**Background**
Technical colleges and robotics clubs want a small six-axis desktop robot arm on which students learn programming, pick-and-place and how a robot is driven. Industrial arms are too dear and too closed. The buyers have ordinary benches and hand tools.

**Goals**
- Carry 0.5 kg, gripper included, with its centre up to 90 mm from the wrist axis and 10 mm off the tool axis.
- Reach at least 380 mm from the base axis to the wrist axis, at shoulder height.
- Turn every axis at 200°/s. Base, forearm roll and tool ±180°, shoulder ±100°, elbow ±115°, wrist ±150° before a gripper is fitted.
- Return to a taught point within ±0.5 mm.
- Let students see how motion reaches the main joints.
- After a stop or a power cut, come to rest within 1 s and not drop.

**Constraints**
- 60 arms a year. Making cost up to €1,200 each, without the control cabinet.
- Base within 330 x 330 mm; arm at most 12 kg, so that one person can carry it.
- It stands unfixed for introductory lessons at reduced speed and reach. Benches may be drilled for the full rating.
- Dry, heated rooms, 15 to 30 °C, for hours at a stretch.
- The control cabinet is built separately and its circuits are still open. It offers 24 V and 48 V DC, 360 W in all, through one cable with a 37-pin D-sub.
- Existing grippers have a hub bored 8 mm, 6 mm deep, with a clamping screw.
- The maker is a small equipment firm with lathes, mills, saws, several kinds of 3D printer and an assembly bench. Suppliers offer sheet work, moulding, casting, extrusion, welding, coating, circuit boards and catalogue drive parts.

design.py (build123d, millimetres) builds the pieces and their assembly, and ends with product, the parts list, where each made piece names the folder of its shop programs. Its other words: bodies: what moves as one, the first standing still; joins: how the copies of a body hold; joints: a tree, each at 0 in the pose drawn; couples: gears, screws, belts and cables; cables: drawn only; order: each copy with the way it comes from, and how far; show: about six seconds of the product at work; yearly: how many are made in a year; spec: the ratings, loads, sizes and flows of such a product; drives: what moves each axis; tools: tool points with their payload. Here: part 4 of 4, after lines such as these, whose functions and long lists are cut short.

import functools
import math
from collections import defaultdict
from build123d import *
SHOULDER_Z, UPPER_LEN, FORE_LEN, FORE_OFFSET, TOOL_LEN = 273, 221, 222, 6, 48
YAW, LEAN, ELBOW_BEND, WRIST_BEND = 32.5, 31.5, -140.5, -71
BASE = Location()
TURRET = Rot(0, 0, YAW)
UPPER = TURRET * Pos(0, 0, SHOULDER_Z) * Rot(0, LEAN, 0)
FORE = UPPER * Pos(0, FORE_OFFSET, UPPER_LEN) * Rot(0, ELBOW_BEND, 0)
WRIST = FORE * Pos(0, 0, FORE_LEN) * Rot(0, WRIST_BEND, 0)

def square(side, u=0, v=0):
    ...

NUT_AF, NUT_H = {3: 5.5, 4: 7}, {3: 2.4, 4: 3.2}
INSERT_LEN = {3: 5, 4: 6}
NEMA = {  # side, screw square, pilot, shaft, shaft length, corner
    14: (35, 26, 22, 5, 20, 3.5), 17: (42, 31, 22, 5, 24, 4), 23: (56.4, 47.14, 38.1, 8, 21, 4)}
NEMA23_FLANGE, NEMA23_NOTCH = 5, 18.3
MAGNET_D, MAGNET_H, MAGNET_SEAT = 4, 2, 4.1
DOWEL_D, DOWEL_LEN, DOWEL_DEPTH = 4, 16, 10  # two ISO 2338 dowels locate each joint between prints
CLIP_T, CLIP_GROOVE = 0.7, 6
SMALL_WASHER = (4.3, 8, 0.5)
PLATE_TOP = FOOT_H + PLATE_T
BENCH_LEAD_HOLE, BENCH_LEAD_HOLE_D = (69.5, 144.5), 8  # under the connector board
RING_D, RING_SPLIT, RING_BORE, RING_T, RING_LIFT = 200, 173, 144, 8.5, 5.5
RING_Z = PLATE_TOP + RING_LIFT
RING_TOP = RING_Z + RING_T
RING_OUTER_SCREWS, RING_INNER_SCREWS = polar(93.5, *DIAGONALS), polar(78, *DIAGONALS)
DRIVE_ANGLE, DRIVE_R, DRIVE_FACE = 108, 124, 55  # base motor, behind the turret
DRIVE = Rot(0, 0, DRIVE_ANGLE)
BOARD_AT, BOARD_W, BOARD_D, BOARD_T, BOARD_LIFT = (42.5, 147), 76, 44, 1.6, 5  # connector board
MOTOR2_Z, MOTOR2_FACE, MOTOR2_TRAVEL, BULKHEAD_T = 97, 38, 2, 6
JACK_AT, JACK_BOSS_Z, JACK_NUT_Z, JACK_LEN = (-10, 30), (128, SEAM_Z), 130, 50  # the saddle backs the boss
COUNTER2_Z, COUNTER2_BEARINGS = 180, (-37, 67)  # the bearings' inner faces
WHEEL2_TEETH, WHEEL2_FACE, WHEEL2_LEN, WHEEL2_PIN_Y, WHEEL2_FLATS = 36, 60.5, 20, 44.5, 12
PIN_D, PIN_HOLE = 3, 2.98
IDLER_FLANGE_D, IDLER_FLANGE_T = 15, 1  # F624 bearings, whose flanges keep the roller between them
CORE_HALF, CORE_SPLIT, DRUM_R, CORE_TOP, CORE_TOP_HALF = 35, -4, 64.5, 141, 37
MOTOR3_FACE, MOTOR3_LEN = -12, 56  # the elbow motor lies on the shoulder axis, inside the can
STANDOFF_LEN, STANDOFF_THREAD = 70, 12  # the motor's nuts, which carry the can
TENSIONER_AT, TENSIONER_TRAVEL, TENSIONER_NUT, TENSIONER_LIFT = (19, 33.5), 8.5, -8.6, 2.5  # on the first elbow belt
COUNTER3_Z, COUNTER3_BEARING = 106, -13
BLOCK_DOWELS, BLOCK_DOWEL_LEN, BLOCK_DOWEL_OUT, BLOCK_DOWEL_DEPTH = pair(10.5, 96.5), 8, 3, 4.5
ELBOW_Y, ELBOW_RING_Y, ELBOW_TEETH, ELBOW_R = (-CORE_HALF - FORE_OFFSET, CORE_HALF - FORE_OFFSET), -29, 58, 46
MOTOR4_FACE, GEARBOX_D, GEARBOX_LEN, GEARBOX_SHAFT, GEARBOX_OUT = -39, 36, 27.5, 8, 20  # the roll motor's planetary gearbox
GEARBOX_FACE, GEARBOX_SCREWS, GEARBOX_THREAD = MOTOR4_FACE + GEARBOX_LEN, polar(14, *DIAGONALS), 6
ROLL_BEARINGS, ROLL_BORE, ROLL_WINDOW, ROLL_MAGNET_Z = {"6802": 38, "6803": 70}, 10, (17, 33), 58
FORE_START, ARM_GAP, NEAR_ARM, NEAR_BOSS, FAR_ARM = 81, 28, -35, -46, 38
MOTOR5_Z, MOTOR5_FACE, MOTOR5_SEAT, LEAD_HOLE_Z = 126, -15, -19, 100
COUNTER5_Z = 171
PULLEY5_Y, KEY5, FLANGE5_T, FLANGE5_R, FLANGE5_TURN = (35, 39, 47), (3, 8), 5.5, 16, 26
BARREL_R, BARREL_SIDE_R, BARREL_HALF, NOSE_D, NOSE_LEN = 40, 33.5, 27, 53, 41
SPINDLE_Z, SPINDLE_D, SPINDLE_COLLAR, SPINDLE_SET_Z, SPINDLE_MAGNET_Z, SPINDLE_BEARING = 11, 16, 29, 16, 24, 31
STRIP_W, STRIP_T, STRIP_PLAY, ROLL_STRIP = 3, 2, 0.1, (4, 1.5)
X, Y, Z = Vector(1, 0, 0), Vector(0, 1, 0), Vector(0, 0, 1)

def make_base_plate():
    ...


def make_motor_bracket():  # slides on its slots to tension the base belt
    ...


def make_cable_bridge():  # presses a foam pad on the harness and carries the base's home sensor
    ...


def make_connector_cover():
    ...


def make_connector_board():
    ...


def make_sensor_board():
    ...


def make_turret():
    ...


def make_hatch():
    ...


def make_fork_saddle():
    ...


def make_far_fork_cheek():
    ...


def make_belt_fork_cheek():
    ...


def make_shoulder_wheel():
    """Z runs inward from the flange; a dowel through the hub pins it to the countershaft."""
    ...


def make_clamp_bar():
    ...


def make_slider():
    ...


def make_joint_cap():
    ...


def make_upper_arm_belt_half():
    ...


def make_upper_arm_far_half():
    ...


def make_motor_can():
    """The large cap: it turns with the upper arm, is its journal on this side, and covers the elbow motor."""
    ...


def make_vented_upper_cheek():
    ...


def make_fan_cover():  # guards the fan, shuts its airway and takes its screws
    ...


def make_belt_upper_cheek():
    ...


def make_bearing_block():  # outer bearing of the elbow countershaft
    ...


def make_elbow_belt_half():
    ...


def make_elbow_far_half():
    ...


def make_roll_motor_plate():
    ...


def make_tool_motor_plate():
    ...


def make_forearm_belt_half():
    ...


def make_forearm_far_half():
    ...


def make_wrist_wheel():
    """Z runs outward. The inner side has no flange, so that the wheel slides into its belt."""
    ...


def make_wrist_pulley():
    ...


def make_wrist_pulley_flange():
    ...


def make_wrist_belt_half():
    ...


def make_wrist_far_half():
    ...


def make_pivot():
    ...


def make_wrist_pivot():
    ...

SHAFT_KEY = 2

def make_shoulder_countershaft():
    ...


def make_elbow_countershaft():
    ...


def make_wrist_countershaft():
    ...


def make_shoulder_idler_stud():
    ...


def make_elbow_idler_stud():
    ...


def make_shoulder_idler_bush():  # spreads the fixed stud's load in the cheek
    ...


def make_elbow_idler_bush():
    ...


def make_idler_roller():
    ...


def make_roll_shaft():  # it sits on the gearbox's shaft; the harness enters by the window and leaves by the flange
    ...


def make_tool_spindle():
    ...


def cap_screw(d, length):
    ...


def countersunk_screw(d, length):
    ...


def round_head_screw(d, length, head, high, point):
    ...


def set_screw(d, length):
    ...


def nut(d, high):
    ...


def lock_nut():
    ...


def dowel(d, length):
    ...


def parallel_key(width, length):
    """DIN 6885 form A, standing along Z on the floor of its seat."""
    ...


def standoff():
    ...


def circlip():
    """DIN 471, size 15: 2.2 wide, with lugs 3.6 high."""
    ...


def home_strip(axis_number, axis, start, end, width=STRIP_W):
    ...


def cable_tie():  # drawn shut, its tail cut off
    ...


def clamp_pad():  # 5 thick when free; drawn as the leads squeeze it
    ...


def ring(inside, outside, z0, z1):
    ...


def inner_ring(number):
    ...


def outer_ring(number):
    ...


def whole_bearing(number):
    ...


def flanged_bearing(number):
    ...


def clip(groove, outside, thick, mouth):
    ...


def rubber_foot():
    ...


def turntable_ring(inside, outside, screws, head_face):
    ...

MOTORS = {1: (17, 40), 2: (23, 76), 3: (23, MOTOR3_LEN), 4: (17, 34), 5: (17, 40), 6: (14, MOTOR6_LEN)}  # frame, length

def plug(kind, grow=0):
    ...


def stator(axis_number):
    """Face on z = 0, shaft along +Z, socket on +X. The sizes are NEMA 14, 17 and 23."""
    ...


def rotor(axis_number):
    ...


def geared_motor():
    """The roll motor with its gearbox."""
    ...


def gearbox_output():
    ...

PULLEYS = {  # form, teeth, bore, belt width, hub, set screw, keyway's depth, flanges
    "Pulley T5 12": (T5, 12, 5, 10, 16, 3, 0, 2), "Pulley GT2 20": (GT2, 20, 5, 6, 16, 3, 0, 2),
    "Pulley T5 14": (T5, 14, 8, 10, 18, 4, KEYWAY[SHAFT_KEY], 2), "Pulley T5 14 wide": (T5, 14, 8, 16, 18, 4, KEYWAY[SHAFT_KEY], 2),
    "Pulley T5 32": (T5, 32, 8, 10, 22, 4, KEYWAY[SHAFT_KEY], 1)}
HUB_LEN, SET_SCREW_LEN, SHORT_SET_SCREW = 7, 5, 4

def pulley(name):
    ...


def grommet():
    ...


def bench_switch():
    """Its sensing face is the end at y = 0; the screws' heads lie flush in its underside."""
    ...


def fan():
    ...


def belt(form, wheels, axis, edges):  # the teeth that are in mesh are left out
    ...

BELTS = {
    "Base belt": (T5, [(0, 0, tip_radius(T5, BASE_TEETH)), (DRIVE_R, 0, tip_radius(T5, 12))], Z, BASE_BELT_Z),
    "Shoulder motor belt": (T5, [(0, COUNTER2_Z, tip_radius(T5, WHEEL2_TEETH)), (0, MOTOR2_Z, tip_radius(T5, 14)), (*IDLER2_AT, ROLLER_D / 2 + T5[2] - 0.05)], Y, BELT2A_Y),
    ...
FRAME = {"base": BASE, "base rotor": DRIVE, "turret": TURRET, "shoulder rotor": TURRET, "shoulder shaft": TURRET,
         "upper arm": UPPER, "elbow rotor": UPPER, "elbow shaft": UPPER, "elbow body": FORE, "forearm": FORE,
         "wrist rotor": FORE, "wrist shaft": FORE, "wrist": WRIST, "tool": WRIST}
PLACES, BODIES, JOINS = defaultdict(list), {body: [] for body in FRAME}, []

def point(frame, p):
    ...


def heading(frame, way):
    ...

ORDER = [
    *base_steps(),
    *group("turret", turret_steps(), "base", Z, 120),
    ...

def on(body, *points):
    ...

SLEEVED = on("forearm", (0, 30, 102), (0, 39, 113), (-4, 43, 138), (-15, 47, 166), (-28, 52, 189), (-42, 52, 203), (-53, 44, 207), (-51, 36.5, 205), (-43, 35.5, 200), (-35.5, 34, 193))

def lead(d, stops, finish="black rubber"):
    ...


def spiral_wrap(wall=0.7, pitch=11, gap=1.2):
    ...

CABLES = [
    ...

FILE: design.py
    # the bench switch's lead, soldered to the connector board from below
    lead(2.6, on("base", (*BENCH_LEAD_HOLE, PLATE_TOP + BOARD_LIFT - 0.3), (*BENCH_LEAD_HOLE, 14), (69.5, 142.4, 9), (69.5, 137.5, 7), (72.2, 119, 7),
                 (75, 104, 7), (75, 98.3, 7))),
    lead(6, SLEEVED)]  # no conductor, but the sleeve over the tool motor's and its sensor's leads


# ================================================================ the product
def copies(kind, shape):
    return [place * shape for place in PLACES[kind]]


def made(material, finish, *names):
    return {name: {"folder": name.lower().replace(" ", "_"), "material": material, "finish": finish} for name in names}


def tapped(d, start, end):
    return {"male": False, "d": d, "pitch": {3: 0.5, 4: 0.7}[d], "from": list(start), "to": list(end)}


def stepper(number, name, rating, grams, volts=24):
    nema, length = MOTORS[number]
    depth = NEMA23_FLANGE if nema == 23 else length - 2.5
    threads = [tapped(4 if nema == 23 else 3, (x, y, 0), (x, y, -depth)) for x, y in square(NEMA[nema][1]) if name != "Elbow"]
    if name == "Roll":
        threads += [tapped(3, (x, y, GEARBOX_LEN), (x, y, GEARBOX_LEN - GEARBOX_THREAD)) for x, y in GEARBOX_SCREWS]
    bought = f"stepper motor NEMA {nema} x {length}, {volts} V, {rating}"
    return {f"{name} motor": {"bought": bought, "material": "steel", "finish": "black paint", "grams": round(0.75 * grams), "threads": threads},
            f"{name} rotor": {"bought": bought, "material": "steel", "finish": "steel", "grams": round(0.25 * grams)}}


def hinge(name, on, moves, at, axis, limits=None):
    joint = {"name": name, "type": "hinge", "on": on, "moves": moves, "at": point(FRAME[moves], at), "axis": heading(FRAME[moves], axis)}
    return joint | {"range": limits} if limits else joint


def belt_drive(follows, drive, follower, driver, band):
    return {"follows": follows, "drive": drive, "between": [follower, driver], "belt": band + "-1"}


def axis_drive(joint, name, rated, peak):
    return {"joint": joint, "by": [f"{name} motor-1", f"{name} rotor-1"], "rated": rated, "peak": peak, "speed": 200, "brake": False}


PIECES = {
    **made("PETG", "#ff5a00 plastic", "Turret", "Hatch", "Fork saddle", "Far fork cheek", "Belt fork cheek", "Shoulder wheel", "Fan cover", "Joint cap",
           "Upper arm belt half", "Upper arm far half", "Motor can", "Vented upper cheek", "Belt upper cheek", "Bearing block",
           "Elbow belt half", "Elbow far half", "Forearm belt half", "Forearm far half", "Wrist wheel", "Wrist pulley",
           "Wrist pulley flange", "Wrist belt half", "Wrist far half"),
    **made("PETG", "black plastic", "Motor bracket", "Cable bridge", "Connector cover"),
    **made("aluminium 6061-T6", "#1c1a1c paint", "Base plate"),
    **made("aluminium 6061-T6", "aluminium", "Pivot", "Wrist pivot", "Roll shaft", "Roll motor plate", "Tool motor plate", "Slider", "Clamp bar",
           "Shoulder idler bush", "Elbow idler bush", "Idler roller"),
    **made("stainless steel 303", "stainless steel", "Shoulder countershaft", "Elbow countershaft", "Wrist countershaft", "Shoulder idler stud", "Elbow idler stud"),
    **made("free-cutting steel 11SMnPb30", "blackened steel", "Tool spindle"),
    **made("FR4", "green", "Sensor board", "Connector board"),
    **stepper(1, "Base", "1.68 A, 0.36 N m", 270), **stepper(2, "Shoulder", "2.8 A, 1.9 N m, flange tapped M4", 1000, 48),
    **stepper(3, "Elbow", "2.8 A, 1.26 N m", 680, 48), **stepper(4, "Roll", "1.33 A, 0.28 N m, with planetary gearbox 5.18:1, 15 arcmin", 390),
    **stepper(5, "Wrist", "1.68 A, 0.36 N m", 270), **stepper(6, "Tool", "0.8 A, 0.14 N m", 170),
    **{name: {"bought": "turntable ring bearing 200 x 144 x 8.5", "material": "aluminium", "finish": "aluminium", "grams": 190} for name in ("Inner ring", "Outer ring")},
    **{name: {"bought": f"timing pulley {name.split()[1]}, {teeth} teeth, bore {d}{' with keyway' * bool(keyway)}, for a {width} mm belt{', one flange' * (flanges == 1)}",
              "material": "aluminium", "finish": "aluminium", "threads": [tapped(screw, (d / 2 + keyway, 0, HUB_LEN / 2), (hub / 2, 0, HUB_LEN / 2))]}
       for name, (_, teeth, d, width, hub, screw, keyway, flanges) in PULLEYS.items()},
    # The T5 belts are polyurethane on high-flex (E) steel cords, for idlers from 18 and pinions from 12 teeth with reverse bending.
    **{name: {"bought": f"timing belt {size}", "material": "rubber", "finish": "black rubber"}
       for name, size in zip(BELTS, (*(f"T5-{size}, high-flex cords" for size in ("590 x 10", "295 x 10", "475 x 16", "330 x 10", "445 x 10")),
                                     "GT2-188 x 6", "GT2-200 x 6"))},
    "Standoff": {"bought": f"hexagon spacer M4 x {STANDOFF_LEN}, 7 across flats, tapped at both ends", "material": "aluminium", "finish": "aluminium",
                 "threads": [tapped(4, (0, 0, 0), (0, 0, STANDOFF_THREAD)), tapped(4, (0, 0, STANDOFF_LEN), (0, 0, STANDOFF_LEN - STANDOFF_THREAD))]},
    **{f"Key {width}x{length}": {"bought": f"parallel key DIN 6885 A {width} x {width} x {length}", "material": "steel", "finish": "steel"}
       for width, length in ((SHAFT_KEY, 16), (SHAFT_KEY, 20), KEY5)},
    **{f"{name} home strip": {"bought": "flexible magnet strip {} x {}, anisotropic, Br 0.24 T, one pole a face, cut to length".format(*size),
                              "material": "rubber", "finish": "black rubber"}
       for name, size in (*((name, (STRIP_W, STRIP_T)) for name in ("Base", "Shoulder", "Elbow", "Wrist")), ("Roll", ROLL_STRIP))},
    "Fan": {"bought": "fan 40 x 40 x 10, 24 V 1.4 W", "material": "PBT", "finish": "black plastic", "grams": 14},
    "Foot": {"bought": "rubber foot 28 x 11 with steel washer", "material": "rubber", "finish": "black rubber"},
    "Bench switch": {"bought": "inductive proximity switch 8 x 8 x 40, for flush mounting, range 2 mm, 24 V, NPN, normally open",
                     "material": "PBT", "finish": "black plastic"},
    "Spiral wrap": {"bought": "spiral cable wrap 13 mm", "material": "LDPE", "finish": "black plastic", "flexible": True},
    "Grommet": {"bought": "oval edge grommet 9 x 16", "material": "rubber", "finish": "black rubber"},
    "Motor plug": {"bought": "plug housing JST PH, 4 pins, keyed", "material": "PA6", "finish": "white plastic"},
    "Large motor plug": {"bought": "plug housing JST XH, 4 pins, keyed", "material": "PA6", "finish": "white plastic"},
    "Cable tie": {"bought": "cable tie 2.5 x 100", "material": "PA6", "finish": "black plastic", "flexible": True},
    "Clamp pad": {"bought": "self-adhesive EPDM foam strip 6 x 5, 31 long", "material": "foam", "finish": "black rubber"},
    "Dowel": {"bought": f"ISO2338 {PIN_D}x{2 * WHEEL2_FLATS}"},
    **{kind: {"bought": f"ISO2338 {kind.split()[1]}"} for kind in PLACES if kind.startswith("Dowel ")},
    "Bumper": {"bought": "FOOT 8x6"},
    **{f"Bearing {number} {part}": {"bought": f"BEARING {number}"} for number in ("608", "685", "688", "6802", "6803", "6805") for part in ("inner", "outer")},
    **{f"Bearing 6816 {part}": {"bought": "thin-section ball bearing 6816-2Z, 80 x 100 x 10", "material": "steel", "finish": "steel", "grams": grams}
       for part, grams in (("inner", 60), ("outer", 90))},
    **{f"Idler {number}": {"bought": f"BEARING {number}"} for number in ("623", "698")},
    "Idler 624": {"bought": f"flanged ball bearing F624-2Z, 4 x 13 x 5, flange {IDLER_FLANGE_D} x {IDLER_FLANGE_T}", "material": "steel", "finish": "steel"},
    **{kind: {"bought": f"{standard} {kind.split()[-1]}", "finish": "stainless steel"} for kind in PLACES for start, standard in (
        ("Screw M", "ISO4762"), ("Set screw", "ISO4026"), ("Countersunk", "ISO10642"), ("Button", "ISO7380"),
        ("Nut", "ISO4032"), ("Lock nut", "ISO10511"), ("Washer", "ISO7089")) if kind.startswith(start)},
    "Motor screw": {"bought": "ISO7045 M3x30"}, "Sensor screw": {"bought": "TAPPING 2.2x6.5"}, "Flange screw": {"bought": "TAPPING 2.9x9.5"},
    **{f"Insert M{d}": {"bought": f"INSERT M{d}x{length}"} for d, length in INSERT_LEN.items()},
    "Magnet": {"bought": f"MAGNET {MAGNET_D}x{MAGNET_H}"}, "E-clip": {"bought": "DIN6799 6"},
    "Circlip": {"bought": "circlip DIN 471 15 x 1", "material": "spring steel", "finish": "blackened steel", "flexible": True},
    **{name: {"bought": bought, "material": "steel", "finish": "steel"} for name, bought in (
        ("Shim", "shim washer 5 x 7 x 0.5"), ("Idler shim", "shim washer DIN 988 3 x 6 x 1"), ("Small washer M4", "small washer ISO 7092, 4.3 x 8 x 0.5"))},
    **{name: {"bought": f"round spacer {size}", "material": "steel", "finish": "blackened steel"} for name, size in (
        ("Ring spacer", "4.2 x 8 x 5.5"), ("Board spacer", "3.2 x 6 x 5"), ("Idler spacer", "4.2 x 6.8 x 2.5"))}}

if __name__ == "__main__":
    assembly = Compound(children=[
        BASE * make_base_plate(),  # Base plate-1
        BASE * make_cable_bridge(),  # Cable bridge-1
        BASE * make_connector_cover(),  # Connector cover-1
        DRIVE * make_motor_bracket(),  # Motor bracket-1
        TURRET * make_turret(),  # Turret-1
        TURRET * make_hatch(),  # Hatch-1
        TURRET * make_fork_saddle(),  # Fork saddle-1
        TURRET * make_far_fork_cheek(),  # Far fork cheek-1
        TURRET * make_belt_fork_cheek(),  # Belt fork cheek-1
        UPPER * make_upper_arm_belt_half(),  # Upper arm belt half-1
        UPPER * make_upper_arm_far_half(),  # Upper arm far half-1
        UPPER * make_motor_can(),  # Motor can-1
        UPPER * make_vented_upper_cheek(),  # Vented upper cheek-1
        UPPER * make_belt_upper_cheek(),  # Belt upper cheek-1
        UPPER * make_bearing_block(),  # Bearing block-1
        UPPER * make_fan_cover(),  # Fan cover-1
        FORE * make_elbow_belt_half(),  # Elbow belt half-1
        FORE * make_elbow_far_half(),  # Elbow far half-1
        FORE * make_roll_shaft(),  # Roll shaft-1
        FORE * make_forearm_belt_half(),  # Forearm belt half-1
        FORE * make_forearm_far_half(),  # Forearm far half-1
        WRIST * make_wrist_belt_half(),  # Wrist belt half-1
        WRIST * make_wrist_far_half(),  # Wrist far half-1
        WRIST * make_wrist_pulley(),  # Wrist pulley-1
        WRIST * make_tool_spindle(),  # Tool spindle-1
        *copies("Clamp bar", make_clamp_bar()),  # Clamp bar
        *copies("Connector board", make_connector_board()),  # Connector board
        *copies("Elbow countershaft", make_elbow_countershaft()),  # Elbow countershaft
        *copies("Elbow idler bush", make_elbow_idler_bush()),  # Elbow idler bush
        *copies("Idler roller", make_idler_roller()),  # Idler roller
        *copies("Shoulder idler bush", make_shoulder_idler_bush()),  # Shoulder idler bush
        *copies("Elbow idler stud", make_elbow_idler_stud()),  # Elbow idler stud
        *copies("Joint cap", make_joint_cap()),  # Joint cap
        *copies("Pivot", make_pivot()),  # Pivot
        *copies("Roll motor plate", make_roll_motor_plate()),  # Roll motor plate
        *copies("Sensor board", make_sensor_board()),  # Sensor board
        *copies("Shoulder countershaft", make_shoulder_countershaft()),  # Shoulder countershaft
        *copies("Shoulder idler stud", make_shoulder_idler_stud()),  # Shoulder idler stud
        *copies("Shoulder wheel", make_shoulder_wheel()),  # Shoulder wheel
        *copies("Slider", make_slider()),  # Slider
        *copies("Tool motor plate", make_tool_motor_plate()),  # Tool motor plate
        *copies("Wrist countershaft", make_wrist_countershaft()),  # Wrist countershaft
        *copies("Wrist pivot", make_wrist_pivot()),  # Wrist pivot
        *copies("Wrist pulley flange", make_wrist_pulley_flange()),  # Wrist pulley flange
        *copies("Wrist wheel", make_wrist_wheel()),  # Wrist wheel
        *copies("Inner ring", turntable_ring(RING_BORE, RING_SPLIT, RING_INNER_SCREWS, RING_Z)),  # Inner ring
        *copies("Outer ring", turntable_ring(RING_SPLIT + 0.2, RING_D, RING_OUTER_SCREWS, RING_TOP)),  # Outer ring
        *copies("Base motor", stator(1)),  # Base motor
        *copies("Shoulder motor", stator(2)),  # Shoulder motor
        *copies("Elbow motor", stator(3)),  # Elbow motor
        *copies("Roll motor", geared_motor()),  # Roll motor
        *copies("Wrist motor", stator(5)),  # Wrist motor
        *copies("Tool motor", stator(6)),  # Tool motor
        *copies("Base rotor", rotor(1)),  # Base rotor
        *copies("Shoulder rotor", rotor(2)),  # Shoulder rotor
        *copies("Elbow rotor", rotor(3)),  # Elbow rotor
        *copies("Roll rotor", gearbox_output()),  # Roll rotor
        *copies("Wrist rotor", rotor(5)),  # Wrist rotor
        *copies("Tool rotor", rotor(6)),  # Tool rotor
        *copies("Pulley GT2 20", pulley("Pulley GT2 20")),  # Pulley GT2 20
        *copies("Pulley T5 12", pulley("Pulley T5 12")),  # Pulley T5 12
        *copies("Pulley T5 14 wide", pulley("Pulley T5 14 wide")),  # Pulley T5 14 wide
        *copies("Pulley T5 14", pulley("Pulley T5 14")),  # Pulley T5 14
        *copies("Pulley T5 32", pulley("Pulley T5 32")),  # Pulley T5 32
        *copies("Base belt", belt(*BELTS["Base belt"])),  # Base belt
        *copies("Elbow belt", belt(*BELTS["Elbow belt"])),  # Elbow belt
        *copies("Elbow motor belt", belt(*BELTS["Elbow motor belt"])),  # Elbow motor belt
        *copies("Shoulder belt", belt(*BELTS["Shoulder belt"])),  # Shoulder belt
        *copies("Shoulder motor belt", belt(*BELTS["Shoulder motor belt"])),  # Shoulder motor belt
        *copies("Wrist belt", belt(*BELTS["Wrist belt"])),  # Wrist belt
        *copies("Wrist motor belt", belt(*BELTS["Wrist motor belt"])),  # Wrist motor belt
        *copies("Base home strip", home_strip(1, Z, RING_TOP, RING_TOP + STRIP_T)),  # Base home strip
        *copies("Shoulder home strip", home_strip(2, Y, CORE_HALF - STRIP_T, CORE_HALF)),  # Shoulder home strip
        *copies("Elbow home strip", home_strip(3, Y, ELBOW_Y[1] - STRIP_T, ELBOW_Y[1])),  # Elbow home strip
        *copies("Roll home strip", home_strip(4, Z, ROLL_MAGNET_Z - ROLL_STRIP[0] / 2, ROLL_MAGNET_Z + ROLL_STRIP[0] / 2, ROLL_STRIP[1])),  # Roll home strip
        *copies("Wrist home strip", home_strip(5, Y, BARREL_HALF - STRIP_T, BARREL_HALF)),  # Wrist home strip
        *copies("Bench switch", bench_switch()),  # Bench switch
        *copies("Fan", fan()),  # Fan
        *copies("Large motor plug", plug("Large motor plug")),  # Large motor plug
        *copies("Motor plug", plug("Motor plug")),  # Motor plug
        *copies("Grommet", grommet()),  # Grommet
        *copies("Cable tie", cable_tie()),  # Cable tie
        *copies("Clamp pad", clamp_pad()),  # Clamp pad
        *copies("Spiral wrap", spiral_wrap()),  # Spiral wrap
        *copies("Foot", rubber_foot()),  # Foot
        *copies("Bearing 608 inner", inner_ring("608")),  # Bearing 608 inner
        *copies("Bearing 685 inner", inner_ring("685")),  # Bearing 685 inner
        *copies("Bearing 688 inner", inner_ring("688")),  # Bearing 688 inner
        *copies("Bearing 6802 inner", inner_ring("6802")),  # Bearing 6802 inner
        *copies("Bearing 6803 inner", inner_ring("6803")),  # Bearing 6803 inner
        *copies("Bearing 6805 inner", inner_ring("6805")),  # Bearing 6805 inner
        *copies("Bearing 6816 inner", inner_ring("6816")),  # Bearing 6816 inner
        *copies("Bearing 608 outer", outer_ring("608")),  # Bearing 608 outer
        *copies("Bearing 685 outer", outer_ring("685")),  # Bearing 685 outer
        *copies("Bearing 688 outer", outer_ring("688")),  # Bearing 688 outer
        *copies("Bearing 6802 outer", outer_ring("6802")),  # Bearing 6802 outer
        *copies("Bearing 6803 outer", outer_ring("6803")),  # Bearing 6803 outer
        *copies("Bearing 6805 outer", outer_ring("6805")),  # Bearing 6805 outer
        *copies("Bearing 6816 outer", outer_ring("6816")),  # Bearing 6816 outer
        *copies("Idler 623", whole_bearing("623")),  # Idler 623
        *copies("Idler 624", flanged_bearing("624")),  # Idler 624
        *copies("Idler 698", whole_bearing("698")),  # Idler 698
        *copies("Screw M3x6", cap_screw(3, 6)),  # Screw M3x6
        *copies("Screw M3x8", cap_screw(3, 8)),  # Screw M3x8
        *copies("Screw M3x10", cap_screw(3, 10)),  # Screw M3x10
        *copies("Screw M3x12", cap_screw(3, 12)),  # Screw M3x12
        *copies("Screw M3x16", cap_screw(3, 16)),  # Screw M3x16
        *copies("Screw M3x20", cap_screw(3, 20)),  # Screw M3x20
        *copies("Screw M3x25", cap_screw(3, 25)),  # Screw M3x25
        *copies("Screw M3x30", cap_screw(3, 30)),  # Screw M3x30
        *copies("Screw M3x35", cap_screw(3, 35)),  # Screw M3x35
        *copies("Screw M3x40", cap_screw(3, 40)),  # Screw M3x40
        *copies("Screw M3x60", cap_screw(3, 60)),  # Screw M3x60
        *copies("Screw M3x70", cap_screw(3, 70)),  # Screw M3x70
        *copies("Screw M4x8", cap_screw(4, 8)),  # Screw M4x8
        *copies("Screw M4x10", cap_screw(4, 10)),  # Screw M4x10
        *copies("Screw M4x12", cap_screw(4, 12)),  # Screw M4x12
        *copies("Screw M4x16", cap_screw(4, 16)),  # Screw M4x16
        *copies("Screw M4x20", cap_screw(4, 20)),  # Screw M4x20
        *copies("Screw M4x25", cap_screw(4, 25)),  # Screw M4x25
        *copies("Screw M4x30", cap_screw(4, 30)),  # Screw M4x30
        *copies("Screw M4x35", cap_screw(4, 35)),  # Screw M4x35
        *copies("Screw M4x50", cap_screw(4, JACK_LEN)),  # Screw M4x50
        *copies("Screw M4x55", cap_screw(4, 55)),  # Screw M4x55
        *copies("Standoff", standoff()),  # Standoff
        *copies("Countersunk screw M3x12", countersunk_screw(3, 12)),  # Countersunk screw M3x12
        *copies("Countersunk screw M4x16", countersunk_screw(4, 16)),  # Countersunk screw M4x16
        *copies("Countersunk screw M4x20", countersunk_screw(4, 20)),  # Countersunk screw M4x20
        *copies("Sensor screw", round_head_screw(2.2, 6.5, 4.2, 1.8, 1.7)),  # Sensor screw
        *copies("Flange screw", round_head_screw(2.9, 9.5, 5.5, 2.4, 2.3)),  # Flange screw
        *copies("Button screw M3x8", round_head_screw(3, 8, 5.7, 1.65, 0.4)),  # Button screw M3x8
        *copies("Button screw M4x16", round_head_screw(4, 16, 7.6, 2.2, 0.5)),  # Button screw M4x16
        *copies("Motor screw", round_head_screw(3, 30, 5.6, 2.4, 0.4)),  # Motor screw
        *copies("Set screw M3x5", set_screw(3, 5)),  # Set screw M3x5
        *copies("Set screw M3x10", set_screw(3, 10)),  # Set screw M3x10
        *copies("Set screw M4x4", set_screw(4, 4)),  # Set screw M4x4
        *copies("Set screw M4x5", set_screw(4, 5)),  # Set screw M4x5
        *copies("Dowel", dowel(PIN_D, 2 * WHEEL2_FLATS)),  # Dowel
        *copies("Dowel 3x8", dowel(PIN_D, BLOCK_DOWEL_LEN)),  # Dowel 3x8
        *copies("Dowel 4x16", dowel(DOWEL_D, DOWEL_LEN)),  # Dowel 4x16
        *copies("Key 2x16", parallel_key(SHAFT_KEY, 16)),  # Key 2x16
        *copies("Key 2x20", parallel_key(SHAFT_KEY, 20)),  # Key 2x20
        *copies("Key 3x8", parallel_key(*KEY5)),  # Key 3x8
        *copies("Nut M3", nut(3, NUT_H[3])),  # Nut M3
        *copies("Nut M4", nut(4, NUT_H[4])),  # Nut M4
        *copies("Lock nut M3", lock_nut()),  # Lock nut M3
        *copies("Bumper", ring(0, 8, -6, 0)),  # Bumper
        *copies("Magnet", ring(0, MAGNET_D, 0, MAGNET_H)),  # Magnet
        *copies("Insert M3", ring(3, 4, -INSERT_LEN[3], 0)),  # Insert M3
        *copies("Idler shim", ring(3, 6, 0, 1)),  # Idler shim
        *copies("Board spacer", ring(3.2, 6, 0, BOARD_LIFT)),  # Board spacer
        *copies("Insert M4", ring(4, 5, -INSERT_LEN[4], 0)),  # Insert M4
        *copies("Idler spacer", ring(4.2, 6.8, 0, TENSIONER_LIFT)),  # Idler spacer
        *copies("Ring spacer", ring(4.2, 8, 0, RING_LIFT)),  # Ring spacer
        *copies("Washer M4", ring(4.3, 9, 0, 0.8)),  # Washer M4
        *copies("Shim", ring(5.1, 7, 0, 0.5)),  # Shim
        *copies("Small washer M4", ring(*SMALL_WASHER[:2], 0, SMALL_WASHER[2])),  # Small washer M4
        *copies("E-clip", clip(CLIP_GROOVE, 12, CLIP_T, 5.2)),  # E-clip
        *copies("Circlip", circlip()),  # Circlip
    ])

product = {
    "name": "Printed six-axis desktop robot arm",
    "yearly": 60,
    "pieces": PIECES,
    "bodies": BODIES,
    "joins": JOINS,
    "joints": [
        hinge("base", "base", "turret", (0, 0, RING_TOP), Z, [-180, 180]),
        hinge("shoulder", "turret", "upper arm", (0, 0, 0), Y, [-115 - LEAN, 115 - LEAN]),
        hinge("elbow", "upper arm", "elbow body", (0, 0, 0), Y, [0, 130 - ELBOW_BEND]),  # from the folded rest pose to 130 past straight
        hinge("roll", "elbow body", "forearm", (0, 0, FORE_START), Z, [-180, 180]),
        hinge("wrist", "forearm", "wrist", (0, 0, 0), Y, [-165 - WRIST_BEND, 165 - WRIST_BEND]),
        hinge("tool", "wrist", "tool", (0, 0, SPINDLE_BEARING), Z, [-180, 180]),
        hinge("base rotor", "base", "base rotor", (DRIVE_R, 0, DRIVE_FACE), Z),
        hinge("shoulder shaft", "turret", "shoulder shaft", (0, 0, COUNTER2_Z), Y),
        hinge("shoulder rotor", "turret", "shoulder rotor", (0, MOTOR2_FACE, MOTOR2_Z), Y),
        hinge("elbow shaft", "upper arm", "elbow shaft", (0, COUNTER3_BEARING, COUNTER3_Z), Y),
        hinge("elbow rotor", "upper arm", "elbow rotor", (0, MOTOR3_FACE, 0), Y),
        hinge("wrist shaft", "forearm", "wrist shaft", (0, 0, COUNTER5_Z), Y),
        hinge("wrist rotor", "forearm", "wrist rotor", (0, MOTOR5_FACE, MOTOR5_Z), Y)],
    "couples": [
        belt_drive("base rotor", "base", "Pulley T5 12-1", "Turret-1", "Base belt"),
        belt_drive("shoulder shaft", "shoulder", "Pulley T5 14 wide-1", "Upper arm belt half-1", "Shoulder belt"),
        belt_drive("shoulder rotor", "shoulder shaft", "Pulley T5 14-1", "Shoulder wheel-1", "Shoulder motor belt"),
        belt_drive("elbow shaft", "elbow", "Pulley T5 14-2", "Elbow belt half-1", "Elbow belt"),
        belt_drive("elbow rotor", "elbow shaft", "Pulley T5 14-3", "Pulley T5 32-1", "Elbow motor belt"),
        belt_drive("wrist shaft", "wrist", "Pulley GT2 20-2", "Wrist pulley-1", "Wrist belt"),
        belt_drive("wrist rotor", "wrist shaft", "Pulley GT2 20-1", "Wrist wheel-1", "Wrist motor belt")],
    # Ratios 8.8, 14.5, 9.5, 5.18, 13 and 1. Ratings are motor torque at the drivers' current x ratio, less 4% a belt and 10% for the gearbox; the peaks of
    # shoulder, elbow and wrist are what the teeth in mesh on their last pinions bear.
    "drives": [axis_drive("base", "Base", 2.2, 3), axis_drive("shoulder", "Shoulder", 14, 20), axis_drive("elbow", "Elbow", 7, 8),
               axis_drive("roll", "Roll", 0.95, 1.3), axis_drive("wrist", "Wrist", 1.2, 2), axis_drive("tool", "Tool", 0.1, 0.14)],
    # The payload's centre may lie 90 from the wrist's axis and 10 off the tool's.
    # The front feet's centres lie 88 from the base's axis, the rims of their soles 100. Loose on them, the arm works at up to 90 degrees a second
    # while weight and payload ask under 6 N m of the shoulder. Level and loaded its centre of mass lies 98 out: for the full load, reach and
    # speed four M5 screws come up through the bench and draw the plate down on its feet, against 10 N m, at under 50 N a screw.
    "tools": [{"on": "Tool spindle-1", "at": point(WRIST, (0, 0, TOOL_LEN)), "payload_kg": 0.5}],
    "cables": CABLES,
    "order": ORDER,
    "show": [
        {"move": {"shoulder": -95, "elbow": 55, "wrist": 40}, "seconds": 1},
        {"move": {"shoulder": -116, "elbow": 70, "wrist": 46}, "seconds": 0.5},
        {"move": {"tool": 60}, "seconds": 0.5},
        {"move": {"base": 50, "shoulder": -60, "elbow": 40, "wrist": 20}, "seconds": 0.8},
        {"move": {"base": 150, "elbow": 70, "roll": 90, "wrist": 100, "tool": -90}, "seconds": 1.2},
        {"move": {"base": -40, "shoulder": -50, "elbow": 110, "roll": -90, "wrist": 30}, "seconds": 1.5},
        {"move": {"base": 0, "shoulder": 0, "elbow": 0, "roll": 0, "wrist": 0, "tool": 0}, "seconds": 1.2}],
    "spec": {"grams": 8000, "volts": 24}}
